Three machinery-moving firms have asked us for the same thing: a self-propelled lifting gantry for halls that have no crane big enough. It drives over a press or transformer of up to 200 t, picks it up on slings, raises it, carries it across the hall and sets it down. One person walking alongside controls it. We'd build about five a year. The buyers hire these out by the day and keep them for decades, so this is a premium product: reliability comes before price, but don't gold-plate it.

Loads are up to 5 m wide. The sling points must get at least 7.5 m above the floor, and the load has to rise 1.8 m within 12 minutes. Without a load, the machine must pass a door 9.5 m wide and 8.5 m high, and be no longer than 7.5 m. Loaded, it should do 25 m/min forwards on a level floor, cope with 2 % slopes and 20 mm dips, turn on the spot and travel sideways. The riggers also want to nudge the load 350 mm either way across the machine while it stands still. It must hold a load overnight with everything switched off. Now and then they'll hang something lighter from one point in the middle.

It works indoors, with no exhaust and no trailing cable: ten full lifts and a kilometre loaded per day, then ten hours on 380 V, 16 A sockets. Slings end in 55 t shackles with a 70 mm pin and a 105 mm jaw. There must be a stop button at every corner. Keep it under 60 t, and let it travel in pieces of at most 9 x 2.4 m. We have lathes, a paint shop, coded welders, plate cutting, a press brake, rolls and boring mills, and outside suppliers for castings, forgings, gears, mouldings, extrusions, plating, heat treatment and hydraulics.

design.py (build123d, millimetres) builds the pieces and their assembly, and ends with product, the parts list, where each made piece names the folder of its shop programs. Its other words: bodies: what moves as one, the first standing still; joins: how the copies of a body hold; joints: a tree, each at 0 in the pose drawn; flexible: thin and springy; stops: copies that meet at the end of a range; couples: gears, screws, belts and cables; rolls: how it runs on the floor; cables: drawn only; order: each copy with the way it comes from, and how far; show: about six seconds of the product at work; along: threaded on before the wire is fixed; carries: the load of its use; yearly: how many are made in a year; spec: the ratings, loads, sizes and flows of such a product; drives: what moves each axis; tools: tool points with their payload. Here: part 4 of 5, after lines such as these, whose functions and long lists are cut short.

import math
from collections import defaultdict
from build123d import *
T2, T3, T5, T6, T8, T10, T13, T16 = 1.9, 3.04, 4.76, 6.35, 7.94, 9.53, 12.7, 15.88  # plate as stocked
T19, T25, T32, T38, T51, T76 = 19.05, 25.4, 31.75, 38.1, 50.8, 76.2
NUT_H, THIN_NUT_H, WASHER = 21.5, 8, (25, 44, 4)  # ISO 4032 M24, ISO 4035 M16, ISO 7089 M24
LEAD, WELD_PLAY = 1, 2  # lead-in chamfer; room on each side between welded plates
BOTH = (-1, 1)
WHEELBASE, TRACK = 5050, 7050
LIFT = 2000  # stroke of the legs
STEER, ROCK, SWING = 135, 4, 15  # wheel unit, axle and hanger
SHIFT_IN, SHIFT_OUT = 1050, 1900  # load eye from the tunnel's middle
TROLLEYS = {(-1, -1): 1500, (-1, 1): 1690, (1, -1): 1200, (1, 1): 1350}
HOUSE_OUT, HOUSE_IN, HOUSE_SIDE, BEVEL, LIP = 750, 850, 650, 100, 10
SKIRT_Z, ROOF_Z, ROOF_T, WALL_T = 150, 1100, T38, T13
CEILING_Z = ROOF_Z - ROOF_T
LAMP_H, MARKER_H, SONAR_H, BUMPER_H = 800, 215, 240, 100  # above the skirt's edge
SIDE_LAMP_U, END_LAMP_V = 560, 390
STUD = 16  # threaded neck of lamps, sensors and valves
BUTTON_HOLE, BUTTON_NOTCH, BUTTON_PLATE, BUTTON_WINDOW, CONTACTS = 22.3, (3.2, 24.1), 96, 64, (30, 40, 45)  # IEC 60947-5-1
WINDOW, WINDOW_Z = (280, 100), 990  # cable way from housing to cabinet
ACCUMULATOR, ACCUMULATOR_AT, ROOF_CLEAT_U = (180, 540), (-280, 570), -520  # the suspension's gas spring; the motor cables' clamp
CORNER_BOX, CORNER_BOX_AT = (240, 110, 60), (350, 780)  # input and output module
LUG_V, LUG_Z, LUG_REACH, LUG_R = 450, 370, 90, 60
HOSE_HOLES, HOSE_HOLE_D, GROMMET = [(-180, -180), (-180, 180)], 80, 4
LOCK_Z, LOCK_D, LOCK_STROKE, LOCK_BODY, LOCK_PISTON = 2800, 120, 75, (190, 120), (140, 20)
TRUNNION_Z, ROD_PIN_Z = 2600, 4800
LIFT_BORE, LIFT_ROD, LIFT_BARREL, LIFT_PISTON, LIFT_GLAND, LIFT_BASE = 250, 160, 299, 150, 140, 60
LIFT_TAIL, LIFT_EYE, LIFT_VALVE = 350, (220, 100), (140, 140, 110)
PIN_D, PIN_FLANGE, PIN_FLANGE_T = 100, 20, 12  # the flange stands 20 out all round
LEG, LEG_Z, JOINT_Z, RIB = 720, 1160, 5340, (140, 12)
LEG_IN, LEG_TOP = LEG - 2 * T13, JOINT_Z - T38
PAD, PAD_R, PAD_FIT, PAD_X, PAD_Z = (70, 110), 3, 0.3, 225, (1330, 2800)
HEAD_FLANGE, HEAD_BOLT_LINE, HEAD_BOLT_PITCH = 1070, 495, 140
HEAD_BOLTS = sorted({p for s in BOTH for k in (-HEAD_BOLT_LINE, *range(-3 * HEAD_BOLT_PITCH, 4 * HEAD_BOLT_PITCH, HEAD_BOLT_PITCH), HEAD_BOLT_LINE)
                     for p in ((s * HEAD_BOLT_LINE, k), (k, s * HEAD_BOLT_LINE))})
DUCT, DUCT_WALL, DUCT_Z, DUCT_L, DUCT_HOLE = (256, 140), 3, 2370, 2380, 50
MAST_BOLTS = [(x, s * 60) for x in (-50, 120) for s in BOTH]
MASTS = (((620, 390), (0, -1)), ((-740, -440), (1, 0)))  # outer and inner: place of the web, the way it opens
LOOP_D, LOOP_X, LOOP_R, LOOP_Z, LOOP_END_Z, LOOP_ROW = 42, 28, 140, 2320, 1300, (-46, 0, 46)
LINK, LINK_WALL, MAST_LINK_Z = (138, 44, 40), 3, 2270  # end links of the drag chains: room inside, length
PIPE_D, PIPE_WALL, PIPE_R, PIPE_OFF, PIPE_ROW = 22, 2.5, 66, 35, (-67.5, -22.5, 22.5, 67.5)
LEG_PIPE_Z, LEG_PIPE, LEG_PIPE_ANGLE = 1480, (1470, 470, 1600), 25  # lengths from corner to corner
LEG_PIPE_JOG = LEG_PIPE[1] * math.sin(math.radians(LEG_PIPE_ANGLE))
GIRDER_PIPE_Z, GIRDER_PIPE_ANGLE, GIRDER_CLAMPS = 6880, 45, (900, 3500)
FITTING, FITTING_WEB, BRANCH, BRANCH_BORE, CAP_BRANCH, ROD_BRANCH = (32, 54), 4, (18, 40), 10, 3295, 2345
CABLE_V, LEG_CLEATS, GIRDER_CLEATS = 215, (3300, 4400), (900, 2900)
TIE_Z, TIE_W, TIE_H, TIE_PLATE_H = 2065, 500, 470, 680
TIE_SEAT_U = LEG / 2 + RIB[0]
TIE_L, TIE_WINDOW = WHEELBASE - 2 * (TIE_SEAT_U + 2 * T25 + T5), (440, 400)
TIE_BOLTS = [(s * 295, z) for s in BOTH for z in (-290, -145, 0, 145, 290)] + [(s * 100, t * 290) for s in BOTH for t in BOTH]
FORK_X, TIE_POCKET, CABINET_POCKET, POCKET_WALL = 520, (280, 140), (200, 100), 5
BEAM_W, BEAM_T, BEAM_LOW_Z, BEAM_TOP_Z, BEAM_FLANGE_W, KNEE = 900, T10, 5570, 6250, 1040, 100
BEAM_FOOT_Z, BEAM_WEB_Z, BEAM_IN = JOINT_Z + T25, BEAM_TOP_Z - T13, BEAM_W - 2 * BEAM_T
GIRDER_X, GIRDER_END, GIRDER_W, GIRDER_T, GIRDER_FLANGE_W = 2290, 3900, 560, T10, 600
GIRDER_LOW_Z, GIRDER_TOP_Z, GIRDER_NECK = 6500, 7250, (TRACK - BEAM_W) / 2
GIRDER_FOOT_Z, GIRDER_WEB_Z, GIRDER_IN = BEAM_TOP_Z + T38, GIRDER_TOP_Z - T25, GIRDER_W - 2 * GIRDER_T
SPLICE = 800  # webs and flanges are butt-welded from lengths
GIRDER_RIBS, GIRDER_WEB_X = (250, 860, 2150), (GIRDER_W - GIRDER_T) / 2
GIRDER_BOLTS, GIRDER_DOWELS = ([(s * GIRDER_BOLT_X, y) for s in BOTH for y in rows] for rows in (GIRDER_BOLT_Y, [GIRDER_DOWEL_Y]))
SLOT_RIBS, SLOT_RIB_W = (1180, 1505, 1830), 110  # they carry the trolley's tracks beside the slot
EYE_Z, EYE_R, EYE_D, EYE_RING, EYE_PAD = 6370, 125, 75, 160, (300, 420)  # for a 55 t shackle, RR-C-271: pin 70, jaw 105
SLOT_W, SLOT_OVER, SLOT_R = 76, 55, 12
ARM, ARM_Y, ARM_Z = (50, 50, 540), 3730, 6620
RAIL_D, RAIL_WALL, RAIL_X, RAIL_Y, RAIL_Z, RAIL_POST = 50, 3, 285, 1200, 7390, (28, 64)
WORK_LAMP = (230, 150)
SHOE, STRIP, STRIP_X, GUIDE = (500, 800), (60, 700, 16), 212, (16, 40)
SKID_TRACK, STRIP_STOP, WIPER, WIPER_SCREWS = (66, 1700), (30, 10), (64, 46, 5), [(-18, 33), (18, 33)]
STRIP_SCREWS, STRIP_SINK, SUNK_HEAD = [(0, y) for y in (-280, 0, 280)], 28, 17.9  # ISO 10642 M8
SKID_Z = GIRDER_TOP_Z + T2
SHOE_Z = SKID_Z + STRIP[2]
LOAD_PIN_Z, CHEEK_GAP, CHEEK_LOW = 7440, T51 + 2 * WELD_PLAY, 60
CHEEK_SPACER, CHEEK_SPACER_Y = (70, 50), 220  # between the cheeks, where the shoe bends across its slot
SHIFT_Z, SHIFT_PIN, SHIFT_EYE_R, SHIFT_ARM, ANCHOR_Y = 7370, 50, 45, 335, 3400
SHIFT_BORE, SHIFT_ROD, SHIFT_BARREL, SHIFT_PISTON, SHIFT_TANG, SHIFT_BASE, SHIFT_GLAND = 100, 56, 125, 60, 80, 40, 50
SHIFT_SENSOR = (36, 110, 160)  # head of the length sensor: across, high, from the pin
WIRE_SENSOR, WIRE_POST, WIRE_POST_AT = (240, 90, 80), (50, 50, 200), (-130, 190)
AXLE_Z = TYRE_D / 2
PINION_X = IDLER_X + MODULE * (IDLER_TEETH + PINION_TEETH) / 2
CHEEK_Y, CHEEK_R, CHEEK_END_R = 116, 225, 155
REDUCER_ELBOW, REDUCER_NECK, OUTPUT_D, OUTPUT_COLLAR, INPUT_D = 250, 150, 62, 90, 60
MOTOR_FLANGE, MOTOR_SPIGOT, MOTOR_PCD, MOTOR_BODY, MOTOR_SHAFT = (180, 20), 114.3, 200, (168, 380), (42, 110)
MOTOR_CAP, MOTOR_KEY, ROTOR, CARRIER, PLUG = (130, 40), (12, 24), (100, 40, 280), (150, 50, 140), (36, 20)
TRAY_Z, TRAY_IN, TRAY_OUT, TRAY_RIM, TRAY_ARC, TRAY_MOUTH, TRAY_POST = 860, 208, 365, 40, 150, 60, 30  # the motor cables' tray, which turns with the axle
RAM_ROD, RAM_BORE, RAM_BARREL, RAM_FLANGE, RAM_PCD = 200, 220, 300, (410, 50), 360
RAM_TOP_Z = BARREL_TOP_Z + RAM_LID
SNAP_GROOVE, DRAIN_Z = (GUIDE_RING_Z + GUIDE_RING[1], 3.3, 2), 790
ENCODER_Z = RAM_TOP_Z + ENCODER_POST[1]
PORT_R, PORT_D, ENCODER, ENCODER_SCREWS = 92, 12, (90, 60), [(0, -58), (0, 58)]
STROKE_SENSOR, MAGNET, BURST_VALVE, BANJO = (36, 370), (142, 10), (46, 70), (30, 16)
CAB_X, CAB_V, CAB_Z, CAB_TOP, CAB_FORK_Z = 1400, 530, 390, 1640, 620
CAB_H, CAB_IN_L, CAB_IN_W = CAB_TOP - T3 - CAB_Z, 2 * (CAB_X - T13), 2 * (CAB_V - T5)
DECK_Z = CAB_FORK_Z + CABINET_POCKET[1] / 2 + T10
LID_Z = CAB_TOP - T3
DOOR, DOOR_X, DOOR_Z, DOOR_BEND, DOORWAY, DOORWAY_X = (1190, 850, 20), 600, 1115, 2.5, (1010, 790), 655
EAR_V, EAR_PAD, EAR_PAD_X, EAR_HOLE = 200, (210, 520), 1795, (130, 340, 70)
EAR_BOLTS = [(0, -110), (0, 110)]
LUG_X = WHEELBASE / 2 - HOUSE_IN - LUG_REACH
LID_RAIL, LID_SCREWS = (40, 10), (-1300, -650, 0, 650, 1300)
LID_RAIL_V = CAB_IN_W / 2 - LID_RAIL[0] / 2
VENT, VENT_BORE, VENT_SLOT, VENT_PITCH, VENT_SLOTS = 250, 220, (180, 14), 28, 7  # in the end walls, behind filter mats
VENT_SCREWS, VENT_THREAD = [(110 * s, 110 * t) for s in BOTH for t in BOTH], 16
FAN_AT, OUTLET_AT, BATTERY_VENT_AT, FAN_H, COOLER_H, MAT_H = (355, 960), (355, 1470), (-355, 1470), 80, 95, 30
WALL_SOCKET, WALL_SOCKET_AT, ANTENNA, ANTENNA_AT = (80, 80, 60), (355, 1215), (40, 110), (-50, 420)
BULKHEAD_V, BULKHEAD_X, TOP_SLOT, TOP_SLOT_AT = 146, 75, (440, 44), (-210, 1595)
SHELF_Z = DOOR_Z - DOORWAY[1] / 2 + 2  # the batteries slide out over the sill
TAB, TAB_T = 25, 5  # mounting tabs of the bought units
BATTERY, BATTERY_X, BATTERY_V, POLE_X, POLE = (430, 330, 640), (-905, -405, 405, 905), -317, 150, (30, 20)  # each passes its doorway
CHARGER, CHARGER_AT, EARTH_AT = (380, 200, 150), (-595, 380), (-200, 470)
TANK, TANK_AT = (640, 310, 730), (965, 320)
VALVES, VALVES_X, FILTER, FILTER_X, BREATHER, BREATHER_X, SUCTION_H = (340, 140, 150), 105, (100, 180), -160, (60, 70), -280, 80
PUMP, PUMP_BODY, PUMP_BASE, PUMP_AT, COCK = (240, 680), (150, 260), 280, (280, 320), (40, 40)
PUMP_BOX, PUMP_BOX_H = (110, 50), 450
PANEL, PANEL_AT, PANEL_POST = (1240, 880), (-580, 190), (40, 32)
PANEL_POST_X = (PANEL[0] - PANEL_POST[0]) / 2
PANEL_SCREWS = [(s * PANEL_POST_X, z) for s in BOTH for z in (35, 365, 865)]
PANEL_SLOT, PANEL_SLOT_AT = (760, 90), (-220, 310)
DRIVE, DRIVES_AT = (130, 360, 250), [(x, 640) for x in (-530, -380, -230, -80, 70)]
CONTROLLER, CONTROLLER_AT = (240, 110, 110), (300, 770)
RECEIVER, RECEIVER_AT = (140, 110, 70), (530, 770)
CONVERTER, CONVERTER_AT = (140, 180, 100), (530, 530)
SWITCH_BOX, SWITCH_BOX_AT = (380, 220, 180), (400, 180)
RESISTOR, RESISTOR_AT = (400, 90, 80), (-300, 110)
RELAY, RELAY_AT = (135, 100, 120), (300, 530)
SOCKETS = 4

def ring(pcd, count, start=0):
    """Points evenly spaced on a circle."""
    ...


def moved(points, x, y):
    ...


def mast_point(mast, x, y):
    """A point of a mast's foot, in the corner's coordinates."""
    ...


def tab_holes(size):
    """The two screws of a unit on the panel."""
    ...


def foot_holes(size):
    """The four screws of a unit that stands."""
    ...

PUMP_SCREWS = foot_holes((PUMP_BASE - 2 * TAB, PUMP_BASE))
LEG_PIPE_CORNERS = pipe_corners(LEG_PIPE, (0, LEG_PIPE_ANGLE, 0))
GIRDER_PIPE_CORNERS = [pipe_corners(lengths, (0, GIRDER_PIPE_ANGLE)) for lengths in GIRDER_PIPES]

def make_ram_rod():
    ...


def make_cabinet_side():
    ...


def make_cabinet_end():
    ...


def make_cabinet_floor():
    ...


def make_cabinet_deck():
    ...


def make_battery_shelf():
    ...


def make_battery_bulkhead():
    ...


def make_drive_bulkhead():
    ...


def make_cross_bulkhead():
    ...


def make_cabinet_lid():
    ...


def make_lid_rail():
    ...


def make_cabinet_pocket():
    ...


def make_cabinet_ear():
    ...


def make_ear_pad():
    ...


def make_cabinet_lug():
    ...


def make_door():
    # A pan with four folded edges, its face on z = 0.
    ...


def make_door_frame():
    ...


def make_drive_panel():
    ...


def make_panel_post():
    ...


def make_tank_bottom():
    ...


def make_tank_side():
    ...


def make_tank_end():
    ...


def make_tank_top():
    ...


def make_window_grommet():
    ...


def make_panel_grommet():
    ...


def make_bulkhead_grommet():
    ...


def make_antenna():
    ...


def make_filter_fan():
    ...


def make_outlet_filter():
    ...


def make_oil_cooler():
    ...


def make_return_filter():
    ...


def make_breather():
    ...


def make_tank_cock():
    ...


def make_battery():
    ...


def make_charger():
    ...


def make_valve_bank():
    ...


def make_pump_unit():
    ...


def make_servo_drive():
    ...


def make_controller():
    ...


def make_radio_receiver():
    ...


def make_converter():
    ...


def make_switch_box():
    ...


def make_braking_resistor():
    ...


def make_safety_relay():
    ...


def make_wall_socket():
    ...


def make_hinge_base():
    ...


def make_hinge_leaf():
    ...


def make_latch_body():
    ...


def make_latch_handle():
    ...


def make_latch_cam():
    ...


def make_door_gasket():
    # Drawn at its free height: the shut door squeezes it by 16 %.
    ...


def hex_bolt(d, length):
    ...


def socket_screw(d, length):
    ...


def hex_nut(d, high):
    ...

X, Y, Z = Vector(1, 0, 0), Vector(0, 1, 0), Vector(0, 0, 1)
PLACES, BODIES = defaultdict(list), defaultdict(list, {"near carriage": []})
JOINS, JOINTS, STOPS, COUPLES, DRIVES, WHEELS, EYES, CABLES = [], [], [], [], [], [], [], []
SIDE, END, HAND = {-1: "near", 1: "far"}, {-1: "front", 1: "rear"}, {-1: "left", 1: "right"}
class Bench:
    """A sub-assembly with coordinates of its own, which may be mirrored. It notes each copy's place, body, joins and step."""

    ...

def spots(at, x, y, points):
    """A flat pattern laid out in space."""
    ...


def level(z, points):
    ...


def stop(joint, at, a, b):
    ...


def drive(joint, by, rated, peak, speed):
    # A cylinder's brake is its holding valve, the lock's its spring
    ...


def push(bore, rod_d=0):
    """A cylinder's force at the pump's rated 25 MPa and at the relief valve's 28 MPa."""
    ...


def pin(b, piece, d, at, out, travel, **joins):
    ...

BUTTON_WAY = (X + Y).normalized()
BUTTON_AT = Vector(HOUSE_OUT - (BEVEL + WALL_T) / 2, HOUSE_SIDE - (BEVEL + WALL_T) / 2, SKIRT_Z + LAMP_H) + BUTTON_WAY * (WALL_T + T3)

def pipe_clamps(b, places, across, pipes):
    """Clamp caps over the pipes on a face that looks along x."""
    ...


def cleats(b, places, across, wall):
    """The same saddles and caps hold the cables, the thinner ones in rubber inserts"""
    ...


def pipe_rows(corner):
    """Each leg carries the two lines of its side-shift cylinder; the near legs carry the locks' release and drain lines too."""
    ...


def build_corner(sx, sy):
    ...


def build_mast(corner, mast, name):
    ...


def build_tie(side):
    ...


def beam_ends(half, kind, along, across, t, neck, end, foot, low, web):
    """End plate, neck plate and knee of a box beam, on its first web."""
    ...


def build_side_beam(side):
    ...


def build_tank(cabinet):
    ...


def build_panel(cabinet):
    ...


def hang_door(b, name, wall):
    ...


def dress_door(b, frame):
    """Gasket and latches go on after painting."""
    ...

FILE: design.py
def build_cabinet(side):
    """Ear pads and lugs are tacked with the cabinet standing between its housings, so that their holes meet."""
    b = side.aside("cabinet")
    floor, ends = b.plate("Cabinet floor", (0, 0, CAB_Z + T5 / 2), X, Y), []
    walls = [b.plate("Cabinet side", (0, s * (CAB_V - T5 / 2), CAB_Z), X, Z, Y * s, 100, weld=floor)[0] for s in BOTH]
    b.fit("Cabinet pocket", [(s * FORK_X, 0, CAB_FORK_Z) for s in BOTH], Y, travel=1100, weld=walls)
    deck = b.plate("Cabinet deck", (0, 0, DECK_Z - T10 / 2), X, Y, weld=walls[1:])
    b.fit("Panel post", level(DECK_Z, moved([(s * PANEL_POST_X, -T6 - PANEL_POST[1] / 2) for s in BOTH], *PANEL_AT)), Z, travel=1000, weld=deck)
    bulkheads = [b.plate(piece, (0, s * BULKHEAD_V, 0), X, Z, weld=deck)[0] for s, piece in zip(BOTH, ("Battery bulkhead", "Drive bulkhead"))]
    b.plate("Cross bulkhead", (BULKHEAD_X, 0, 0), Y, Z, weld=deck + bulkheads[1:] + walls[1:])
    shelf = b.plate("Battery shelf", (0, 0, SHELF_Z - T10 / 2), X, Y, weld=walls[:1] + bulkheads[:1])
    for s, wall in zip(BOTH, walls):
        b.fit("Lid rail", [(0, s * LID_RAIL_V, LID_Z - LID_RAIL[1] / 2)], X, Y, Z, weld=[wall])
    for h in (b.turned(s) for s in BOTH):
        end = h.plate("Cabinet end", (CAB_X - T13 / 2, 0, CAB_Z), Y, Z, X, 100, weld=walls + floor + deck + shelf + bulkheads[:2 - len(ends)])
        ears = [h.plate("Cabinet ear", (CAB_X, s * EAR_V, ROOF_Z + T19), X, Z, X, 500, weld=end)[0] for s in BOTH]
        h.plate("Ear pad", (EAR_PAD_X, 0, ROOF_Z + T19 / 2), X, Y, X, 300, weld=ears)
        for s in BOTH:
            h.plate("Cabinet lug", (CAB_X, s * (LUG_V + T25), CAB_Z), X, Z, -Z, 200, weld=end)
        ends += end
    doors = [hang_door(b.turned(s, t), f"{side.name} {face} {HAND[s]} door", wall) for t, face, wall in zip(BOTH, ("inner", "outer"), walls) for s in BOTH]
    for door in doors:
        dress_door(*door)
    for s, end in zip(BOTH, ends):
        b.fit("Window grommet", [(s * (CAB_X - T13 / 2), 0, WINDOW_Z)], X * s, travel=550, press=[end])
    for s, bulkhead in zip(BOTH, bulkheads):  # foam seals the cables in every grommet, and is left off
        b.fit("Bulkhead grommet", [(TOP_SLOT_AT[0], s * BULKHEAD_V, TOP_SLOT_AT[1])], -Y * s, come=[-Y * s * 50, Z * 100], press=[bulkhead])
    b.fit("Panel grommet", [(PANEL_AT[0] + PANEL_SLOT_AT[0], BULKHEAD_V + (T6 - T3) / 2, DECK_Z + PANEL_SLOT_AT[1])], -Y, come=[-Y * 50, Z * 800], press=bulkheads[1:])
    b.fit("Charger", [(*CHARGER_AT, DECK_Z)], Z, travel=1000)
    b.fit("Bolt M8x16", level(DECK_Z + TAB_T, moved(foot_holes(CHARGER), *CHARGER_AT)), Z)
    b.mount(build_panel(b), Z, 1000)
    b.fit("Screw M8x16", spots((*PANEL_AT, DECK_Z), X, Z, PANEL_SCREWS), Y, come=[Y * 270, Z * 1000])
    b.fit("Screw M8x12", [(*EARTH_AT, DECK_Z)], Z)  # the earth lead's own screw
    b.mount(build_tank(b), Z, 1000)
    b.fit("Bolt M8x16", level(DECK_Z + T5, moved(foot_holes(TANK), *TANK_AT)), Z)
    b.fit("Pump unit", [(*PUMP_AT, DECK_Z)], Z, travel=1000)
    b.fit("Screw M8x16", level(DECK_Z + TAB_T, moved(PUMP_SCREWS, *PUMP_AT)), Z)
    for x in BATTERY_X:
        b.fit("Battery", [(x, BATTERY_V, SHELF_Z)], Z, travel=1000)
        b.fit("Bolt M8x16", level(SHELF_Z + TAB_T, moved(foot_holes(BATTERY), x, BATTERY_V)), Z)
    for h, exhaust, plug in zip((b.turned(s) for s in BOTH), ("Outlet filter", "Oil cooler"), ("Mains inlet", "Pendant socket")):
        for piece, at in (("Filter fan", FAN_AT), (exhaust, OUTLET_AT), ("Outlet filter", BATTERY_VENT_AT)):
            h.fit(piece, [(CAB_IN_L / 2, *at)], -X, come=Z, travel=850)
            h.fit("Screw M8x25", spots((CAB_X, *at), Y, Z, VENT_SCREWS), X)
        h.fit(plug, [(CAB_X, *WALL_SOCKET_AT)], X, travel=550)
        h.fit("Screw M6x12", spots((CAB_X + TAB_T, *WALL_SOCKET_AT), Y, Z, tab_holes(WALL_SOCKET)), X)
    lid = b.aside("lid")
    lid.plate("Cabinet lid", (0, 0, CAB_TOP - T3 / 2), X, Y)
    lid.fit("Antenna", [(*ANTENNA_AT, CAB_TOP)], Z)
    lid.fit("Thin nut", [(*ANTENNA_AT, LID_Z)], -Z)
    b.mount(lid, Z, 100)  # on sealant
    b.fit("Bolt M8x16", [(x, s * LID_RAIL_V, CAB_TOP) for x in LID_SCREWS for s in BOTH], Z)
    return b


def build_side(sy):
    """One side frame; the far one is the near one turned half round."""
    b = Bench(SIDE[sy], f"{SIDE[sy]} carriage", (0, sy * TRACK / 2, 0), sy, sy)
    b.mount(build_cabinet(b), Z, 100)
    halves, corners, name = [b.turned(sx * sy) for sx in BOTH], [], f"{SIDE[sy]} lift"
    on, moves = (b.body, "portal")[::-sy]
    b.joint(name, "slide", on, moves, (WHEELBASE / 2, 0, TRUNNION_Z), -Z * sy, range=[0, LIFT])
    for sx, h in zip(BOTH, halves):
        corner, cylinder = build_corner(sx, sy)
        corners.append(corner)
        h.mount(corner, X, 500)
        h.fit("Bolt M24x50", level(ROOF_Z + T19, moved(EAR_BOLTS, EAR_PAD_X, 0)), Z)
        for s in BOTH:
            h.fit("Bolt M24x90", [(LUG_X, s * (LUG_V + 1.5 * T25), LUG_Z)], Y * s)
            h.fit("Washer", [(LUG_X, s * (LUG_V - T25 / 2), LUG_Z)], -Y * s)
            h.fit("Nut", [(LUG_X, s * (LUG_V - T25 / 2 - WASHER[2]), LUG_Z)], -Y * s)
    drive(name, cylinder, *(2 * force for force in push(LIFT_BORE)), 3.3)
    for end in (0, LIFT):
        stop(name, end, *cylinder)
    for h in halves:
        h.turned(body="portal").plate("Tie shim", ((TIE_L + T5) / 2 + T25, 0, TIE_Z), Y, Z, Y, 1100)
    b.mount(build_tie(b), Y, 1100)
    for h, corner in zip(halves, corners):
        for s in BOTH:
            h.turned(1, s, "portal").fit("Bolt M24x70", spots((TIE_L / 2, 0, TIE_Z), Y, Z, [p for p in TIE_BOLTS if p[0] > 0]), -X, come=[-X * 80, Y * 700])
        for mast, label, come in zip(MASTS, ("outer mast", "inner mast"), (X, -Y)):
            h.mount(build_mast(corner, mast, label), come, 400)
            h.fit("Bolt M16x40", level(ROOF_Z + T13, moved([mast_point(mast, *p) for p in MAST_BOLTS], WHEELBASE / 2, 0)), Z, come=[Z * 2000, come * 500])
    b.mount(build_side_beam(b), Z, 100)
    for h in (b.turned(s, 1, "portal") for s in BOTH):
        left = HEAD_BOLTS
        for out in (Y, -Y, X, -X):
            row = [p for p in left if Vector(p).dot(out) == HEAD_BOLT_LINE]
            left, row = [p for p in left if p not in row], moved(row, WHEELBASE / 2, 0)
            away = [out * 200, Y * 1200] if out == -X else [out * 400]
            h.fit("Bolt M24x100", level(LEG_TOP, row), -Z, come=[-Z * 120, *away])
            h.fit("Washer", level(BEAM_FOOT_Z, row), Z, come=[Z * 45, *away])
            h.fit("Nut", level(BEAM_FOOT_Z + WASHER[2], row), Z, come=[Z * 45, *away])
    wire_side(b, corners)
    return b


def eye_rings(b, eye):
    for s in BOTH:
        b.fit("Eye ring", [(s * (T51 + T19) / 2, 0, EYE_Z)], X * s, travel=400, weld=eye)


def build_trolley(half, sx, sy, flange):
    """Trolley, hanger and side-shift cylinder on one half of an end girder."""
    y, name = TROLLEYS[sx, sy], f"{SIDE[sy]} {END[sx]} shift"
    body = f"{SIDE[sy]} {END[sx]} trolley"
    b = half.aside(f"{SIDE[sy]} trolley", body, (0, y, 0))
    shoe = b.fit("Trolley shoe", [(0, 0, SHOE_Z + T51 / 2)], Z)
    spacers = b.fit("Cheek spacer", [(0, s * CHEEK_SPACER_Y, SHOE_Z + T51 + CHEEK_SPACER[1] / 2) for s in BOTH], X, Y, Z, weld=shoe)
    for s in BOTH:
        b.plate("Trolley cheek", (s * (CHEEK_GAP + T38) / 2, 0, SHOE_Z + T51), Y, Z, X * s, 300, weld=shoe + spacers)
    b.fit("Strip stop", [(s * STRIP_X, t * (STRIP[1] + STRIP_STOP[0]) / 2, SHOE_Z - STRIP_STOP[1] / 2) for s in BOTH for t in BOTH], X, Y, -Z, weld=shoe)
    if sy < 0:
        b.fit("Sensor post", [(*WIRE_POST_AT, SHOE_Z + T51)], Z, travel=300, weld=shoe)
        b.fit("Trolley sensor", [(*WIRE_POST_AT, SHOE_Z + T51 + WIRE_POST[2])], Z)
    b.fit("Slide strip", [(s * STRIP_X, 0, SHOE_Z - STRIP[2] / 2) for s in BOTH], -Z)
    b.fit("Sunk screw", level(SKID_Z + (STRIP_SINK - SUNK_HEAD) / 2, [p for s in BOTH for p in moved(STRIP_SCREWS, s * STRIP_X, 0)]), -Z)
    for end in (b.turned(s, t) for s in BOTH for t in BOTH):
        end.plate("Track wiper", (STRIP_X, (SHOE[1] + WIPER[2]) / 2, SKID_Z), X, Z, Y, 50)
        end.fit("Screw M6x12", spots((STRIP_X, SHOE[1] / 2 + WIPER[2], SKID_Z), X, Z, WIPER_SCREWS), Y)
    half.mount(b, Z, 300)
    moving, face = half.turned(body=body), CHEEK_GAP / 2 + T38
    swing = f"{SIDE[sy]} {END[sx]} hanger"
    hanger = b.aside("hanger", swing)
    link = hanger.plate("Hanger", (0, 0, (LOAD_PIN_Z + EYE_Z) / 2), -Z, Y)
    eye_rings(hanger, link)
    EYES.append((*link, hanger.point((0, 0, EYE_Z))))
    half.mount(hanger, -Z, 1400)
    moving.fit("Hanger washer", [(s * (CHEEK_GAP + T51) / 4, y, LOAD_PIN_Z) for s in BOTH], X, come=Z, travel=300)  # they float on the pin, between cheek and hanger
    # The hanger follows a leaning sling until it meets the shoe, or, near the end of the stroke, the end of the slot in the lower flange.
    drop, rooms = LOAD_PIN_Z - GIRDER_LOW_Z, [abs(end - y) + EYE_R + SLOT_OVER for end in (SHIFT_IN, SHIFT_OUT)]
    limits = [s * min(SWING, round(math.degrees(math.atan2(room, drop) - math.asin(EYE_R / math.hypot(room, drop))), 3)) for s, room in zip(BOTH, rooms)]
    hanger.joint(swing, "hinge", body, swing, (0, 0, LOAD_PIN_Z), X * (sx * sy), range=limits, holds_by="load")
    for limit in limits:
        stop(swing, limit, *link, shoe[0] if abs(limit) == SWING else flange)
    pin(moving, "Load pin", PIN_D, (-face, y, LOAD_PIN_Z), -X, 400)
    cylinder = half.step([half.axial("Shift barrel", (0, ANCHOR_Y, SHIFT_Z), -Y, -Z), moving.axial("Shift rod", (0, y + SHIFT_ARM, SHIFT_Z), Y, -Z)], Z, 350)
    pin(half, "Shift pin", SHIFT_PIN, (face, ANCHOR_Y, SHIFT_Z), X, 400, press=cylinder[:1])
    pin(moving, "Shift pin", SHIFT_PIN, (face, y + SHIFT_ARM, SHIFT_Z), X, 400, press=cylinder[1:])
    half.joint(name, "slide", "portal", body, (0, y, GIRDER_TOP_Z), Y, range=[SHIFT_IN - y, SHIFT_OUT - y])
    drive(name, cylinder, *push(SHIFT_BORE, SHIFT_ROD), 10)
    for end in (SHIFT_IN, SHIFT_OUT):
        stop(name, end - y, *cylinder)


def branch_at(sy, row):
    """The lower two pipes of each half feed its side-shift cylinder; the upper two run right across, with a branch to the near lock."""
    return dict(zip(PIPE_ROW, (CAP_BRANCH, ROD_BRANCH))).get(row, CAP_BRANCH if sy < 0 else None)


def girder_pipe(half, sy, row):
    branch = branch_at(sy, row)
    b = half.aside(f"{SIDE[sy]} pipe {PIPE_ROW.index(row) + 1}", origin=(GIRDER_W / 2 + PIPE_OFF, FITTING_WEB / 2, GIRDER_PIPE_Z + row))
    upper = ("Release branch pipe", "Drain branch pipe") if branch else ("Girder pipe", "Drain pipe")
    pipe = b.plate(("Outer branch pipe", "Inner branch pipe", *upper)[PIPE_ROW.index(row)], (0, 0, 0), Y, -Z)
    if branch:
        b.fit("Pipe branch", [(0, branch, 0)], Y, X, -Y, branch + 100, weld=pipe)
        half.steps.append({"group": b.name, "steps": b.steps})
    half.step(["@" + b.name] if branch else pipe, [Y * 30, X * 650], 0)
    return pipe


def dress_girder(b, sx, backs, webs, tops, bottoms):
    """What an end girder carries: guides, anchors, rail, hose arms, pipes, trolleys and lamp."""
    halves, posts, pipes = [b.turned(1, s) for s in BOTH], [], defaultdict(list)
    clamps = [(GIRDER_W / 2, y, GIRDER_PIPE_Z) for y in GIRDER_CLAMPS]
    for h, web, top in zip(halves, webs, tops):
        for s in BOTH:  # seal-welded all round, left unpainted and greased
            h.plate("Skid track", (s * STRIP_X, (SHIFT_IN + SHIFT_OUT) / 2, SKID_Z - T2 / 2), X, Y, Z, 100, weld=[top])
        h.fit("Guide bar", [(s * ((SHOE[0] + GUIDE[0]) / 2 + WELD_PLAY), (SHIFT_IN + SHIFT_OUT) / 2, GIRDER_TOP_Z + GUIDE[1] / 2) for s in BOTH], Y, X, Z, weld=[top])
        for s in BOTH:
            h.plate("Anchor lug", (s * (CHEEK_GAP + T38) / 2, ANCHOR_Y, GIRDER_TOP_Z), Y, Z, Z, 300, weld=[top])
        posts += h.plate("Rail post", (RAIL_X, RAIL_Y + T19 / 2, RAIL_Z), X, Z, Z, 300, weld=[top])
        h.fit("Hose arm", [((GIRDER_W + ARM[2]) / 2, ARM_Y, ARM_Z)], X, weld=[web])
        for at in clamps:
            h.plate("Pipe saddle", at, Z, X, X, 650, weld=[web])
    b.fit("Cable rail", [(RAIL_X, 0, RAIL_Z)], Y, come=Z, weld=posts)
    for row in PIPE_ROW:
        pipes[row] += girder_pipe(halves[0], -1, row)
        piece = "Blind coupling" if row in PIPE_ROW[:2] else "Pipe coupling"
        middle = b.fit(piece, [(GIRDER_W / 2 + PIPE_OFF, 0, GIRDER_PIPE_Z + row)], Y, come=[Y * 40, X * 650])
        pipes[row] += girder_pipe(halves[1], 1, row)
        JOINS.extend([*middle, pipe, "weld"] for pipe in pipes[row])
    for sy, h, back, bottom in zip(BOTH, halves, backs, bottoms):
        cleats(h.turned(-1), [(GIRDER_W / 2, y, GIRDER_PIPE_Z) for y in GIRDER_CLEATS], Z, [back])
        pipe_clamps(h, clamps, Z, [pair[sy > 0] for pair in pipes.values()])
        build_trolley(h, sx, sy, bottom)
    b.fit("Work lamp", [(0, 0, GIRDER_LOW_Z)], -Z)
    wire_girder(b, sx)


def build_girder(sx):
    b, kind = Bench(f"{END.get(sx, 'middle')} girder", "portal", (sx * GIRDER_X, 0, 0), sx or 1), "slotted" if sx else "plain"
    halves, first, second, tops, inside = [b.turned(1, s) for s in BOTH], [], [], [], []
    for h in halves:
        first += h.plate("Girder web", ((GIRDER_T - GIRDER_W) / 2, 0, GIRDER_FOOT_Z), Y, Z, Y, 100, weld=first)
    low = b.plate("Girder bottom middle", (0, 0, GIRDER_LOW_Z + T25 / 2), Y, X, X, weld=first)
    for h, web in zip(halves, first):
        plates = h.plate(f"Girder bottom {kind}", (0, 0, GIRDER_LOW_Z + T25 / 2), Y, X, X, weld=low + [web])
        ribs = [h.plate("Girder diaphragm", (0, y, (GIRDER_WEB_Z + GIRDER_LOW_Z + T25) / 2), X, Z, X, weld=[web, *(low if y < SPLICE else plates)])[0]
                for y in GIRDER_RIBS]
        for s in BOTH if sx else ():
            places = [(s * (GIRDER_IN - SLOT_RIB_W) / 2, y, (GIRDER_WEB_Z + GIRDER_LOW_Z + T25) / 2) for y in SLOT_RIBS]
            ribs += h.fit("Slot rib", places, Y, come=X, travel=1000, weld=plates + [web] * (s < 0)) * (s > 0)
        ends = beam_ends(h, "Girder", Y, X, GIRDER_T, GIRDER_NECK, GIRDER_END, GIRDER_FOOT_Z, GIRDER_LOW_Z, [web])
        JOINS.append([ends[0], *plates, "weld"])
        inside.append(plates + ribs + ends)
    for h, plates in zip(halves, inside):
        second += h.plate("Girder web", ((GIRDER_W - GIRDER_T) / 2, 0, GIRDER_FOOT_Z), Y, Z, X, 100, weld=second + plates + low)
    high = b.plate("Girder top middle", (0, 0, GIRDER_TOP_Z - T25 / 2), Y, X, Z, 100, weld=first + second)
    for h, (*_, neck, end, _), *webs in zip(halves, inside, first, second):
        tops += h.plate(f"Girder top {kind}", (0, 0, GIRDER_TOP_Z - T25 / 2), Y, X, Z, 100, weld=high + webs + [end])
        h.plate("Girder foot", (0, 0, BEAM_TOP_Z + T38 / 2), X, Y, -Z, 100, weld=webs + [neck, end])
    if sx:
        dress_girder(b, sx, first, second, tops, [plates[0] for plates in inside])
    else:
        pad = b.plate("Eye pad", (0, 0, GIRDER_LOW_Z - T38 / 2), X, Y, -Z, 300, weld=low)
        eye_rings(b, b.plate("Fixed eye", (0, 0, EYE_Z), Y, Z, -Z, 300, weld=pad))
    return b


def build_gantry():
    """All frame seams are MAG fillet welds; lengths of web and flange meet in full-penetration double-V butt welds, tested by ultrasound.
    Tie ends, beam feet and girder feet are bolted to their mates and tacked on at a trial erection, with the legs plumb, so that their holes meet."""
    # Plates of one box are welded wherever they meet, the knees too; only the main seams are listed
    b = Bench("gantry", "portal")
    for sy in BOTH:
        b.mount(build_side(sy), Y * sy, 100)
    for sx in (0, *BOTH):
        b.mount(build_girder(sx), Z, 1400)
        b.fit("Bolt M24x90", [(sx * GIRDER_X + x, s * y, GIRDER_FOOT_Z) for s in BOTH for x, y in GIRDER_BOLTS], Z, travel=100)
    return b


# ======== Cables and hoses

CABLE, HOSE, POWER, CONDUIT, EARTH = "black rubber", "#1c1c20 rubber", "#e0600c plastic", "#a9a9a2 plastic", "#8fb820 plastic"
LOW_LANE, HIGH_LANE, OVER_TRAY, OVER_PANEL = WINDOW_Z - 22, WINDOW_Z + 22, WINDOW_Z + 8, TOP_SLOT_AT[1]
COIL_R, COIL_END = (340, 225), 1170  # the spiral of the motor cables: first and last radius, last angle
RISERS = ((LOOP_ROW[0], 0), (LOOP_ROW[1], 20), (LOOP_ROW[2] - 6, 33), (LOOP_ROW[2] + 6, 43))  # each cable's place in the chain, and beside the first
LEDGE_X, LEDGE_Y, TROLLEY_LOOP_Y = (-292, -277), 1750, 650  # the trolleys' cables: their lanes beside the guide bar, their last tie, their bend from the pin
VALVES_AT = Vector(TANK_AT[0] + VALVES_X, TANK_AT[1], DECK_Z + T5 + TANK[2] + T10)


def via(b, *points):
    return [(b.body, b.point(p)) for p in points]


def bends(d, way):
    """Points and headings along straight runs, with bends of four diameters' radius."""
    runs = [b - a for (_, a), (_, b) in zip(way, way[1:])]
    through = [[*way[0], runs[0].normalized()]]
    for k, ((body, at), before, after) in enumerate(zip(way[1:], runs, runs[1:])):
        room = min(before.length * (0.49 if k else 0.95), after.length * (0.49 if k < len(runs) - 2 else 0.95))
        back = min(max(4 * d * math.tan(math.radians(before.get_angle(after)) / 2), d), room)
        through += [[body, at - before.normalized() * back, before.normalized()], [body, at + after.normalized() * back, after.normalized()]]
    return through + [[*way[-1], runs[-1].normalized()]]


def cable(d, finish, way, before=()):
    CABLES.append({"d": d, "finish": finish, "through": [*before, *bends(d, way)]})


def socket(size, at, up, across=0, deep=0.55):
    """A socket on top of a unit on the panel, or under it."""
    return Vector(PANEL_AT[0] + at[0] + across, PANEL_AT[1] + deep * size[2], DECK_Z + at[1] + up * (size[1] / 2 + SOCKETS))


def from_controller(side, across, v):
    at = socket(CONTROLLER, CONTROLLER_AT, 1, across)
    return via(side, at, (at.X, at.Y, OVER_PANEL), (at.X, v, OVER_PANEL), (at.X, v, HIGH_LANE))


def from_valves(side, corner, port, v, z, high=VALVES[2] / 2):
    at = VALVES_AT + Vector(corner.sx * corner.sy * (12 + 24 * port), -VALVES[1] / 2, high)
    return via(side, at, (at.X, v, at.Z), (at.X, v, z))


def outlet(sy, row):
    """The mouth of a girder pipe's branch, on the girder's half."""
    return Vector(GIRDER_W / 2 + PIPE_OFF + BRANCH[1], FITTING_WEB / 2 + branch_at(sy, row), GIRDER_PIPE_Z + row)


def over_loop(corner, mast, row, start):
    """Up a mast from the height start, through the drag chain and down to the sleeve's arm."""
    # The chain stands between its two end links, and its bend rolls up at half the leg's speed.
    up, down = mast_point(mast, LOOP_X, row), mast_point(mast, LOOP_X + 2 * LOOP_R, row)
    bow = [(*mast_point(mast, LOOP_X + LOOP_R - x, row), LOOP_Z + z) for x, z in ring(2 * LOOP_R / math.cos(math.pi / 8), 8, 22.5)[:4]]
    return via(corner, (*up, start), (*up, MAST_LINK_Z - LINK[2])) + via(corner.turned(body="portal"), *bow, (*down, LOOP_END_Z - LINK[2]))


def wire_housing(side, c):
    """Lamps, button, bumper and sensors to the corner module, and that to the controller."""
    back, wall_u, wall_v = WALL_T - HOUSE_IN + CORNER_BOX[2] / 2, HOUSE_OUT - 45, HOUSE_SIDE - 50
    sockets = ((back, CORNER_BOX_AT[0] + 100 - 20 * k, CORNER_BOX_AT[1] + CORNER_BOX[1] / 2 + SOCKETS) for k in range(11))
    button = BUTTON_AT - BUTTON_WAY * (T3 + CONTACTS[2])
    ends = [((SIDE_LAMP_U, wall_v), (SIDE_LAMP_U, HOUSE_SIDE - STUD, SKIRT_Z + h)) for h in (MARKER_H, LAMP_H)] + [(tuple(button - BUTTON_WAY * 40)[:2], tuple(button))]
    ends += [((wall_u, v), (HOUSE_OUT - deep, v, SKIRT_Z + h))
             for v, h, deep in ((END_LAMP_V, LAMP_H, STUD), (END_LAMP_V, MARKER_H, STUD), (END_LAMP_V, BUMPER_H, 0), (0, SONAR_H, STUD))]
    for k, ((drop, end), start) in enumerate(zip(ends, sockets)):
        z = CEILING_Z - 55 + 7 * k
        round_corner = [(SIDE_LAMP_U, wall_v, z), (wall_u, END_LAMP_V + 70, z)][:max(k - 1, 0)]
        cable(6, CABLE, via(c, start, (*start[:2], z), (back + 120, wall_v, z), *round_corner, (*drop, z), (*drop, end[2]), end))
    (u, v), valve_z = HOSE_HOLES[1], TRUNNION_Z - LIFT_TAIL - LIFT_VALVE[2]
    encoder_z, sensor_z = ENCODER_Z + ENCODER[1] / 2, RAM_TOP_Z + STROKE_SENSOR[1] / 4
    for k, rest in enumerate(([(0, v, encoder_z + 60), (0, v / 2, encoder_z), (0, ENCODER[0] / 2, encoder_z)],
                              [(PORT_R, v, sensor_z + 60), (PORT_R, v / 2, sensor_z), (PORT_R, STROKE_SENSOR[0] / 2, sensor_z)],
                              [(0, 50, valve_z - 500), (0, 50, valve_z)])):
        start, hole = next(sockets), (u - 10 + 10 * k, v + 20)
        cable(6, CABLE, via(c, start, (*start[:2], CEILING_Z - 40), (*hole, CEILING_Z - 40), (*hole, rest[0][2]), *rest))
    start = next(sockets)
    cable(10, CABLE, from_controller(side, 20 * c.sx * c.sy, 123) + via(c, (back, 123, HIGH_LANE), (*start[:2], HIGH_LANE), start))


def wire_motors(side, c):
    """The two cables are tied to the tray's rim where they enter, and lie in it one on the other as a flat spiral, which winds up or
    opens by 135 degrees between drum and rim. Its inner end rises in a slack bow to the clamp under the roof."""
    axle, cleat_z = Bench(c.name, f"{c.name} axle", c.origin, c.sx, c.sx), CEILING_Z - PIPE_OFF
    plug = Vector(PINION_X, CHEEK_Y - REDUCER_ELBOW + MOTOR_BODY[0] / 2 + PLUG[1], AXLE_Z + REDUCER_NECK + MOTOR_BODY[1] - PLUG[0])
    joined = TRAY_MOUTH + 180
    for s, first, z in ((1, TRAY_MOUTH, TRAY_Z + T6 + 9.5), (-1, joined, TRAY_Z + T6 + 28)):
        mouth = [Vector(COIL_R[0], -back, z).rotate(Axis.Z, TRAY_MOUTH) for back in (260, 0)]
        coil = bends(18, via(axle.turned(s, s), plug, plug + Y * 70, *mouth))
        for angle in range(first + 30, COIL_END + 1, 30):
            radius = COIL_R[0] + (COIL_R[1] - COIL_R[0]) * max(angle - joined, 0) / (COIL_END - joined)
            coil.append([axle.body, axle.point(Vector(radius, 0, z + max(angle + 90 - COIL_END, 0) / 2).rotate(Axis.Z, angle)), axle.way(Y.rotate(Axis.Z, angle))])
        at, v = socket(DRIVE, DRIVES_AT[2 * (c.sx == c.sy) + (s > 0)], -1), PIPE_ROW[2] * s
        cable(18, POWER, via(c, (-COIL_R[0], v, cleat_z - 15), (ROOF_CLEAT_U + 80, v, cleat_z), (ROOF_CLEAT_U - 80, v, cleat_z), (-HOUSE_OUT, v, LOW_LANE))
              + via(side, (at.X, v, LOW_LANE), (at.X, at.Y, HIGH_LANE), at), coil)


def pipe_corner(side, c):
    """Hoses to lift cylinder and ram, over the outer loop to the leg's pipes, on to the girder's pipes and down the duct to the lock."""
    leg, valve_z = c.turned(body="portal"), TRUNNION_Z - LIFT_TAIL - LIFT_VALVE[2]
    u, v = HOSE_HOLES[0]
    for port, s in enumerate(BOTH):
        cable(20, HOSE, from_valves(side, c, port, 12 * s - 98, LOW_LANE)
              + via(c, (-HOUSE_OUT, 12 * s - 98, LOW_LANE), (ROOF_CLEAT_U, v + 12 * s, OVER_TRAY), (u, v + 12 * s, OVER_TRAY), (u, v + 12 * s, valve_z - 600),
                    (30 * s, -30, valve_z - 200), (30 * s, -30, valve_z)))
    spring, tee = Vector(WALL_T - HOUSE_IN + ACCUMULATOR[0] / 2, *ACCUMULATOR_AT), RAM_TOP_Z + BURST_VALVE[1] * 0.7
    cable(16, HOSE, via(c, spring + Z * (ACCUMULATOR[1] / 2 + PLUG[1]), (spring.X, spring.Y, LOW_LANE), (ROOF_CLEAT_U, spring.Y, HIGH_LANE + 10),
                        (u - 22, v, HIGH_LANE + 10), (u - 22, v, tee), (-PORT_R, v / 2, tee), (-PORT_R, -BURST_VALVE[0] / 2, tee)))
    (u, v), crest = HOSE_HOLES[1], RAM_TOP_Z + BURST_VALVE[1]
    cable(16, HOSE, from_valves(side, c, 2, 110, LOW_LANE) + via(c, (-HOUSE_OUT, 110, LOW_LANE), (ROOF_CLEAT_U, v - 5, OVER_TRAY), (u, v - 5, OVER_TRAY),
                                                                 (u, v - 5, crest + 120), (-PORT_R, 0, crest + 120), (-PORT_R, 0, crest)))
    beside = -(RAM_BARREL + BANJO[1]) / 2  # the ram's tank line rises between barrel and tray
    cable(10, HOSE, from_valves(side, c, 1.5, 85, LOW_LANE, VALVES[2] / 4)
          + via(c, (-HOUSE_OUT, 85, LOW_LANE), (ROOF_CLEAT_U, 130, OVER_TRAY), (-TRAY_IN, 100, OVER_TRAY), (beside, 0, OVER_TRAY), (beside, 0, DRAIN_Z + BANJO[0] / 2)))
    face, girder, arm_v = LEG / 2 + PIPE_OFF, GIRDER_X + GIRDER_W / 2 + PIPE_OFF - WHEELBASE / 2, ARM_Y - TRACK / 2
    drop = girder + ARM[2] + LIP
    pipe_top = LEG_PIPE_Z + LEG_PIPE_CORNERS[-1][0]
    tails = {row: Vector(girder, y + (FITTING_WEB - TRACK) / 2, GIRDER_PIPE_Z + row - down) for row, (*_, (y, down)) in zip(PIPE_ROW, GIRDER_PIPE_CORNERS)}
    for k, (row, conduit) in enumerate(zip(pipe_rows(c), (LOOP_ROW[0], -8, 8, LOOP_ROW[2]))):
        lane, down, v = 45 + 20 * k, mast_point(MASTS[0], LOOP_X + 2 * LOOP_R, conduit), row + LEG_PIPE_JOG
        cable(16, HOSE, from_valves(side, c, 3 + k, lane, HIGH_LANE) + via(c, (-HOUSE_SIDE, lane, HIGH_LANE), (-RAM_BARREL, RAM_BARREL + lane, HIGH_LANE))
              + over_loop(c, MASTS[0], conduit, HIGH_LANE)[:-1]
              + via(leg, (*down, LEG_Z + 20), (face + 35, row - 60, LEG_Z + 20), (face + 35, row - 60, LOOP_END_Z + 20), (face, row, LEG_PIPE_Z - 40), (face, row, LEG_PIPE_Z)))
        start = tails[row]
        cable(20, HOSE, via(leg, start, start + (Y - Z) * 50, (girder + 250, arm_v + row / 2, ARM_Z + 48), (drop, arm_v + row / 2, ARM_Z + 48),
                            (drop, v, BEAM_TOP_Z), (HEAD_FLANGE / 2 + 20, v, LEG_TOP - 60), (face, v, pipe_top + 70), (face, v, pipe_top)))

    def to_lock(s, off, end):
        u, v, beside = DUCT[0] / 3 + 8 * s, (LEG + DUCT[1]) / 2, arm_v + 70 + 8 * s
        return via(leg, (girder + 300, arm_v + 8 * s, ARM_Z + 65 + off), (drop + off, beside, ARM_Z + 65 + off), (HEAD_FLANGE / 2 + 20 + off, BEAM_W / 2 + 8 * s, LEG_TOP - 50),
                   (u + LEG / 2, HEAD_FLANGE / 2 + off, ROD_PIN_Z + 200), (u + LEG / 4, HEAD_FLANGE / 2 + off, ROD_PIN_Z + 90),
                   (u, v + off, DUCT_Z + DUCT_L + 80), (u, v + off, LOCK_Z + 500), (0, v + 20 * s, LOCK_Z + 200), (0, v + 20 * s, LOCK_Z + end))

    sensor = Vector(GIRDER_X - WHEELBASE / 2, ANCHOR_Y - SHIFT_SENSOR[2] - TRACK / 2, SHIFT_Z + SHIFT_SENSOR[1] - LIP)
    cable(6, CABLE, via(leg, sensor + X * (SHIFT_SENSOR[0] / 2), (girder + 25, sensor.Y, sensor.Z), (girder + 25, sensor.Y, ARM_Z + 120)) + to_lock(0, 12, LOCK_BODY[0] / 2))
    for s, row in zip(BOTH, PIPE_ROW[2:]):
        if c.sy < 0:
            start, way = outlet(c.sy, row) + Vector(GIRDER_X - WHEELBASE / 2, -TRACK / 2), X
        else:
            start, way = tails[row], Y - Z
        cable(13, HOSE, via(leg, start, start + way * 70) + to_lock(s, 0, LOCK_PISTON[0] / 2 + LIP))
    for mast in MASTS:
        for row in LOOP_ROW:
            cable(LOOP_D, CONDUIT, over_loop(c, mast, row, ROOF_Z))

def wire_cabinet(b):
    def patch(d, finish, a, a_way, z, z_way, v):
        """From socket to socket, in front of the units."""
        p, q = a + a_way * 5 * d, z + z_way * 5 * d
        cable(d, finish, via(b, a, p, (p.X, v, p.Z), (q.X, v, q.Z), q, z))

    def bridge(d, finish, a, z, high):
        cable(d, finish, via(b, a, (a.X, a.Y, high), (z.X, z.Y, high), z))

    poles = [Vector(x + s * POLE_X, BATTERY_V, SHELF_Z + BATTERY[2] + POLE[1]) for x in BATTERY_X for s in BOTH]
    for a, z in zip(poles[1::2], poles[2::2]):
        bridge(14, POWER, a, z, a.Z + 80)
    for k, pole in enumerate((poles[0], poles[-1])):
        at = socket(SWITCH_BOX, SWITCH_BOX_AT, 1, 135 + 25 * k, 0.75)
        cable(14, POWER, via(b, pole, (pole.X, pole.Y, OVER_PANEL), (at.X, pole.Y, OVER_PANEL), (at.X, at.Y, OVER_PANEL), at))
    front = PANEL_AT[1] + DRIVE[2] + 40
    for k, at in enumerate(DRIVES_AT):
        patch(10, POWER, socket(SWITCH_BOX, SWITCH_BOX_AT, 1, 25 * k - 160), Z, socket(DRIVE, at, -1, 40), -Z, front - 11 * k)
    for a, z in zip(DRIVES_AT, DRIVES_AT[1:]):
        bridge(8, CABLE, socket(DRIVE, a, 1, 30), socket(DRIVE, z, 1, -30), OVER_PANEL - 30)
    bridge(8, CABLE, socket(DRIVE, DRIVES_AT[-1], 1, 30), socket(CONTROLLER, CONTROLLER_AT, 1, -105), OVER_PANEL - 30)
    patch(10, POWER, socket(RESISTOR, RESISTOR_AT, 1, 0), Z, socket(DRIVE, DRIVES_AT[2], -1, -40), -Z, front + 12)
    patch(8, POWER, socket(SWITCH_BOX, SWITCH_BOX_AT, 1, 60), Z, socket(CONVERTER, CONVERTER_AT, -1, 30), -Z, front - 80)
    patch(6, CABLE, socket(CONVERTER, CONVERTER_AT, 1, -40), Z, socket(CONTROLLER, CONTROLLER_AT, -1, 90), -Z, front - 150)
    patch(6, CABLE, socket(RECEIVER, RECEIVER_AT, -1, -40), -Z, socket(CONTROLLER, CONTROLLER_AT, -1, 60), -Z, front - 140)
    for k, (at, way, up) in enumerate(((socket(CONTROLLER, CONTROLLER_AT, -1, -90), -Z, 1), (socket(DRIVE, DRIVES_AT[-1], -1, -40), -Z, -1),
                                       (socket(CONTROLLER, CONTROLLER_AT, -1, -40), -Z, 1), (socket(SWITCH_BOX, SWITCH_BOX_AT, 1, -30), Z, -1),
                                       (socket(RECEIVER, RECEIVER_AT, -1, 0), -Z, 1), (socket(CONVERTER, CONVERTER_AT, -1, -40), -Z, -1))):
        patch(6, CABLE, socket(RELAY, RELAY_AT, up, 40 * (k // 2 - 1)), Z * up, at, way, front + 12 - 8 * k)
    for a, z in zip(DRIVES_AT, DRIVES_AT[1:]):  # both STO channels and the brake supply, from drive to drive
        bridge(6, CABLE, socket(DRIVE, a, 1, 30, 0.8), socket(DRIVE, z, 1, -30, 0.8), OVER_PANEL - 40)
    aerial = socket(RECEIVER, RECEIVER_AT, 1)
    cable(5, CABLE, via(b, aerial, aerial + Z * 50, (*ANTENNA_AT, aerial.Z + 50), (*ANTENNA_AT, CAB_TOP - STUD)))
    wall, mains = CAB_IN_L / 2, Vector(*CHARGER_AT, DECK_Z + CHARGER[2] + PLUG[1])
    cable(13, CABLE, via(b, mains, mains + Z * 70, (-wall + 150, mains.Y, mains.Z + 70), (-wall + 150, *WALL_SOCKET_AT), (-CAB_X, *WALL_SOCKET_AT)))

    def to_oil_bay(d, across, v, *rest):
        """From the controller through the bulkhead's upper slot, and along under the lid."""
        cable(d, CABLE, from_controller(b, across, v)[:-1] + via(b, (Vector(rest[0]).X, v, OVER_PANEL), *rest))

    fan, feed = Vector(wall - FAN_H / 2, FAN_AT[0] - VENT / 2, FAN_AT[1]), socket(CONTROLLER, CONTROLLER_AT, 1, -32, 0.3)
    cable(6, CABLE, via(b, feed, (feed.X, feed.Y, OVER_PANEL + 20)) + via(b.turned(-1), (fan.X, fan.Y - 40, OVER_PANEL + 20), fan - Y * 40, fan))
    to_oil_bay(6, -8, 20, (fan.X, fan.Y - 40, OVER_PANEL), fan - Y * 40, fan)
    to_oil_bay(8, 0, 35, (wall - 70, fan.Y - 60, OVER_PANEL), (wall - 70, fan.Y - 60, WALL_SOCKET_AT[1]), (wall - 70, *WALL_SOCKET_AT), (CAB_X, *WALL_SOCKET_AT))
    patch(10, POWER, socket(SWITCH_BOX, SWITCH_BOX_AT, 1, 0), Z, Vector(*CHARGER_AT, DECK_Z + CHARGER[2]) + X * (CHARGER[0] / 3), Z, front)
    patch(7, EARTH, socket(SWITCH_BOX, SWITCH_BOX_AT, 1, 30), Z, Vector(*EARTH_AT, DECK_Z + 8), Z, front - 70)
    strap_x, strap_v, strap_z = DOORWAY_X + DOORWAY[0] / 2, CAB_V - 35, DOOR_Z
    for t, face in zip(BOTH, ("inner", "outer")):
        for s in BOTH:  # each door's earth strap, between weld studs
            cable(5, EARTH, via(b.turned(s, t, f"{b.name} {face} {HAND[s]} door"), (strap_x - 80, CAB_V + DOOR[2] - T2, strap_z))
                  + via(b.turned(s, t), (strap_x - 80, strap_v, strap_z), (strap_x - 20, strap_v, strap_z - 120), (strap_x + 40, strap_v, strap_z), (strap_x + 40, CAB_V - T5, strap_z)))
    pump, feed = Vector(*PUMP_AT, DECK_Z), socket(DRIVE, DRIVES_AT[-1], -1)
    box = pump + Vector(0, -PUMP[0] / 2 - PUMP_BOX[1], PUMP_BOX_H)
    cable(12, POWER, via(b, feed, (feed.X, feed.Y, HIGH_LANE), (feed.X, 0, HIGH_LANE), (box.X, 0, box.Z), box))
    to_oil_bay(5, 32, 65, (box.X, box.Y + 5, OVER_PANEL), box + Vector(0, 5, PUMP_BOX[1]))  # the motor's thermistor
    inlet = Z * (T5 + SUCTION_H)
    cable(30, HOSE, via(b, pump + inlet + X * (PUMP_BODY[0] / 2), Vector(TANK_AT[0] - TANK[0] / 2 - COCK[1], TANK_AT[1], DECK_Z) + inlet))
    port, block_end = pump + X * (PUMP_BODY[0] / 2) + Z * 180, VALVES_AT + Vector(-VALVES[0] / 2, 0, VALVES[2] * 0.75)
    cable(16, HOSE, via(b, port, port + X * 150, (port.X + 150, pump.Y - 62, block_end.Z), block_end - Y * 62))
    cooler, drain = Vector(wall - COOLER_H, OUTLET_AT[0], OUTLET_AT[1] + 95), VALVES_AT + Vector(VALVES[0] / 2, -60, VALVES[2] - 15)
    cable(20, HOSE, via(b, drain, cooler - Y * 95))  # return oil passes the cooler, then the filter
    back, strainer = cooler + Y * 95, Vector(TANK_AT[0] + FILTER_X, TANK_AT[1] + FILTER[0] / 2, cooler.Z)
    cable(20, HOSE, via(b, back, (strainer.X, back.Y, back.Z), strainer))
    coils = VALVES_AT + Vector(-VALVES[0] / 3, -VALVES[1] / 2, VALVES[2] - 30)
    to_oil_bay(8, 10, 50, coils - Y * 60, coils)


def wire_side(b, corners):
    wire_cabinet(b)
    for c in corners:
        wire_housing(b, c)
        wire_motors(b, c)
        pipe_corner(b, c)


def riser(sx, sy, k):
    """Cable k from a controller, over the inner loop, up the leg and round the side beam to the girder's inner web."""
    side = Bench(SIDE[sy], f"{SIDE[sy]} carriage", (0, sy * TRACK / 2, 0), sy, sy)
    c = Bench(SIDE[sy], side.body, (sx * WHEELBASE / 2, sy * TRACK / 2, 0), sx, sy)
    lane, (row, off) = -50 - 22 * k, RISERS[k]
    down, clear, web = mast_point(MASTS[1], LOOP_X + 2 * LOOP_R, row), -HEAD_FLANGE / 2 - 55 - off, GIRDER_X - GIRDER_W / 2 - PIPE_OFF - WHEELBASE / 2
    v, hug, cleat = LEG / 2 - 50 - off, -LEG / 2 - 65, (-LEG / 2 - PIPE_OFF, CABLE_V - PIPE_ROW[k])
    return (from_controller(side, sx * sy * (45 + 20 * k), lane) + via(c, (MASTS[1][0][0] + LOOP_X, lane, HIGH_LANE)) + over_loop(c, MASTS[1], row, HIGH_LANE)[:-1]
            + via(c.turned(body="portal"), (*down, LEG_Z + 30), (-TIE_SEAT_U - 70, down[1], LEG_Z + 30), (-TIE_SEAT_U - 70, -TIE_W / 2, LOOP_END_Z), (clear, v, TIE_Z - TIE_H),
                  (clear, v, TIE_Z + TIE_H), (hug, v, PAD_Z[1] - 100), (hug, v, PAD_Z[1] + 150), (*cleat, LEG_CLEATS[0] - 120), (*cleat, LEG_TOP - 300),
                  (clear, v, LEG_TOP - 80), (clear, BEAM_W / 2 + 20, BEAM_LOW_Z - 80),
                  (clear, BEAM_W / 2 + 20, BEAM_WEB_Z - 200), (clear, BEAM_FLANGE_W / 2 + 60, BEAM_TOP_Z), (web - off, v, GIRDER_LOW_Z), (web, v, GIRDER_PIPE_Z - PIPE_ROW[k])))


def rolling_loop(half, trolley, d, x, plug):
    """A trolley's cable lies outward on the flange's edge and turns back above itself; the bend rolls at half the trolley's speed."""
    # It is tied to weld studs as far as LEDGE_Y
    y, low = abs(trolley.origin.Y), GIRDER_TOP_Z + d / 2
    bend = TROLLEY_LOOP_Y + (SHIFT_OUT - y) / 2
    return via(half, (x, LEDGE_Y, low), (x, y + bend, low)) + via(trolley, (x, bend, plug.Z), (x, plug.Y + 160, plug.Z))


def wire_girder(b, sx):
    """The trunk between the cabinets, the work lamp, the load pins, and the side-shift cylinders' hoses and sensors."""
    web, lamp_z = -GIRDER_W / 2 - PIPE_OFF, GIRDER_LOW_Z - WORK_LAMP[1] / 3
    cable(21, CABLE, riser(sx, -1, 0) + riser(sx, 1, 0)[::-1])
    cable(10, CABLE, riser(sx, -1, 2) + via(b, (web, 0, GIRDER_PIPE_Z - PIPE_ROW[2]), (web, 0, lamp_z), (-WORK_LAMP[0] / 8, 0, lamp_z)))
    near, far = (b.turned(1, s).aside("", f"{SIDE[s]} {END[sx]} trolley", (0, TROLLEYS[sx, s], 0)) for s in BOTH)
    box, pin_end = Vector(*WIRE_POST_AT, SHOE_Z + T51 + WIRE_POST[2] + WIRE_SENSOR[2] / 2), Vector(-CHEEK_GAP / 2 - T38 - PIN_FLANGE_T, 0, LOAD_PIN_Z)
    outer, inner = box + Y * (WIRE_SENSOR[1] / 2), box - Y * (WIRE_SENSOR[1] / 2)
    rise = [(web, -LEDGE_Y + 150, GIRDER_PIPE_Z - PIPE_ROW[1]), (web - 50, -LEDGE_Y + 250, GIRDER_PIPE_Z + 60), (web - 20, -LEDGE_Y + 250, GIRDER_TOP_Z + 20)]
    cable(14, CABLE, riser(sx, -1, 1) + via(b, *rise) + rolling_loop(b.turned(1, -1), near, 14, LEDGE_X[0], outer) + via(near, outer + Y * 50, outer))
    cable(8, CABLE, via(near, inner - X * 80, (inner.X - 80, 0, inner.Z), (inner.X - 80, 0, LOAD_PIN_Z), pin_end))
    plug = outer + X * 30
    cable(8, CABLE, via(near, plug, plug + Y * 60) + rolling_loop(b.turned(1, -1), near, 8, LEDGE_X[1], plug + Y * 20)[::-1]
          + rolling_loop(b, far, 8, LEDGE_X[1], pin_end) + via(far, pin_end - X * 50, pin_end))
    port = SHIFT_Z + (SHIFT_BARREL + LIP) / 2
    sensor = Vector(-SHIFT_SENSOR[0] / 2, ANCHOR_Y - SHIFT_SENSOR[2], SHIFT_Z + SHIFT_SENSOR[1] - LIP)
    for sy in BOTH:
        cable(8, CABLE, riser(sx, sy, 3) + via(b.turned(1, sy), (web - 30, sensor.Y, GIRDER_PIPE_Z - PIPE_ROW[3]), (web - 30, sensor.Y, sensor.Z), sensor))
        for x, y, z in (outlet(sy, row) for row in PIPE_ROW[:2]):
            cable(13, HOSE, via(b.turned(1, sy), (x, y, z), (x + 110, y, z), (x + 110, y, SHIFT_Z), (x / 2, y, port + 130), (0, y, port + 110), (0, y, port)))


gantry = build_gantry()
HEX_BOLTS = [(8, 16), (8, 90), (16, 40), (16, 50), (24, 50), (24, 70), (24, 90), (24, 100)]
SOCKET_SCREWS = [(6, 12), (8, 12), (8, 16), (8, 20), (8, 25), (8, 30), (12, 25), (12, 35), (12, 45), (12, 55), (16, 60), (16, 70), (16, 90)]


def copies(name, piece):
    return [place * piece for place in PLACES[name]]


if __name__ == "__main__":
    assembly = Compound(children=[
        *copies("Cabinet floor", make_cabinet_floor()),  # Cabinet floor
        *copies("Cabinet side", make_cabinet_side()),  # Cabinet side
        *copies("Cabinet pocket", make_cabinet_pocket()),  # Cabinet pocket
        *copies("Cabinet deck", make_cabinet_deck()),  # Cabinet deck
        *copies("Battery shelf", make_battery_shelf()),  # Battery shelf
        *copies("Battery bulkhead", make_battery_bulkhead()),  # Battery bulkhead
        *copies("Drive bulkhead", make_drive_bulkhead()),  # Drive bulkhead
        *copies("Cross bulkhead", make_cross_bulkhead()),  # Cross bulkhead
        *copies("Lid rail", make_lid_rail()),  # Lid rail
        *copies("Cabinet end", make_cabinet_end()),  # Cabinet end
        *copies("Cabinet ear", make_cabinet_ear()),  # Cabinet ear
        *copies("Ear pad", make_ear_pad()),  # Ear pad
        *copies("Cabinet lug", make_cabinet_lug()),  # Cabinet lug
        *copies("Panel post", make_panel_post()),  # Panel post
        *copies("Door", make_door()),  # Door
        *copies("Door frame", make_door_frame()),  # Door frame
        *copies("Hinge base", make_hinge_base()),  # Hinge base
        *copies("Hinge leaf", make_hinge_leaf()),  # Hinge leaf
        *copies("Door gasket", make_door_gasket()),  # Door gasket
        *copies("Latch body", make_latch_body()),  # Latch body
        *copies("Latch handle", make_latch_handle()),  # Latch handle
        *copies("Latch cam", make_latch_cam()),  # Latch cam
        *copies("Screw M6x12", socket_screw(6, 12)),  # Screw M6x12
        *copies("Window grommet", make_window_grommet()),  # Window grommet
        *copies("Charger", make_charger()),  # Charger
        *copies("Bolt M8x16", hex_bolt(8, 16)),  # Bolt M8x16
        *copies("Drive panel", make_drive_panel()),  # Drive panel
        *copies("Panel grommet", make_panel_grommet()),  # Panel grommet
        *copies("Bulkhead grommet", make_bulkhead_grommet()),  # Bulkhead grommet
        *copies("Safety relay", make_safety_relay()),  # Safety relay
        *copies("Servo drive", make_servo_drive()),  # Servo drive
        *copies("Controller", make_controller()),  # Controller
        *copies("Radio receiver", make_radio_receiver()),  # Radio receiver
        *copies("Converter", make_converter()),  # Converter
        *copies("Switch box", make_switch_box()),  # Switch box
        *copies("Braking resistor", make_braking_resistor()),  # Braking resistor
        *copies("Screw M8x16", socket_screw(8, 16)),  # Screw M8x16
        *copies("Screw M8x12", socket_screw(8, 12)),  # Screw M8x12
        *copies("Tank bottom", make_tank_bottom()),  # Tank bottom
        *copies("Tank end", make_tank_end()),  # Tank end
        *copies("Tank side", make_tank_side()),  # Tank side
        *copies("Tank top", make_tank_top()),  # Tank top
        *copies("Tank cock", make_tank_cock()),  # Tank cock
        *copies("Return filter", make_return_filter()),  # Return filter
        *copies("Breather", make_breather()),  # Breather
        *copies("Valve bank", make_valve_bank()),  # Valve bank
        *copies("Pump unit", make_pump_unit()),  # Pump unit
        *copies("Battery", make_battery()),  # Battery
        *copies("Cabinet lid", make_cabinet_lid()),  # Cabinet lid
        *copies("Antenna", make_antenna()),  # Antenna
        *copies("Thin nut", hex_nut(16, THIN_NUT_H)),  # Thin nut
        *copies("Filter fan", make_filter_fan()),  # Filter fan
        *copies("Outlet filter", make_outlet_filter()),  # Outlet filter
        *copies("Oil cooler", make_oil_cooler()),  # Oil cooler
        *copies("Mains inlet", make_wall_socket()),  # Mains inlet
        *copies("Pendant socket", make_wall_socket()),  # Pendant socket
        *copies("Ram rod", make_ram_rod()),  # Ram rod
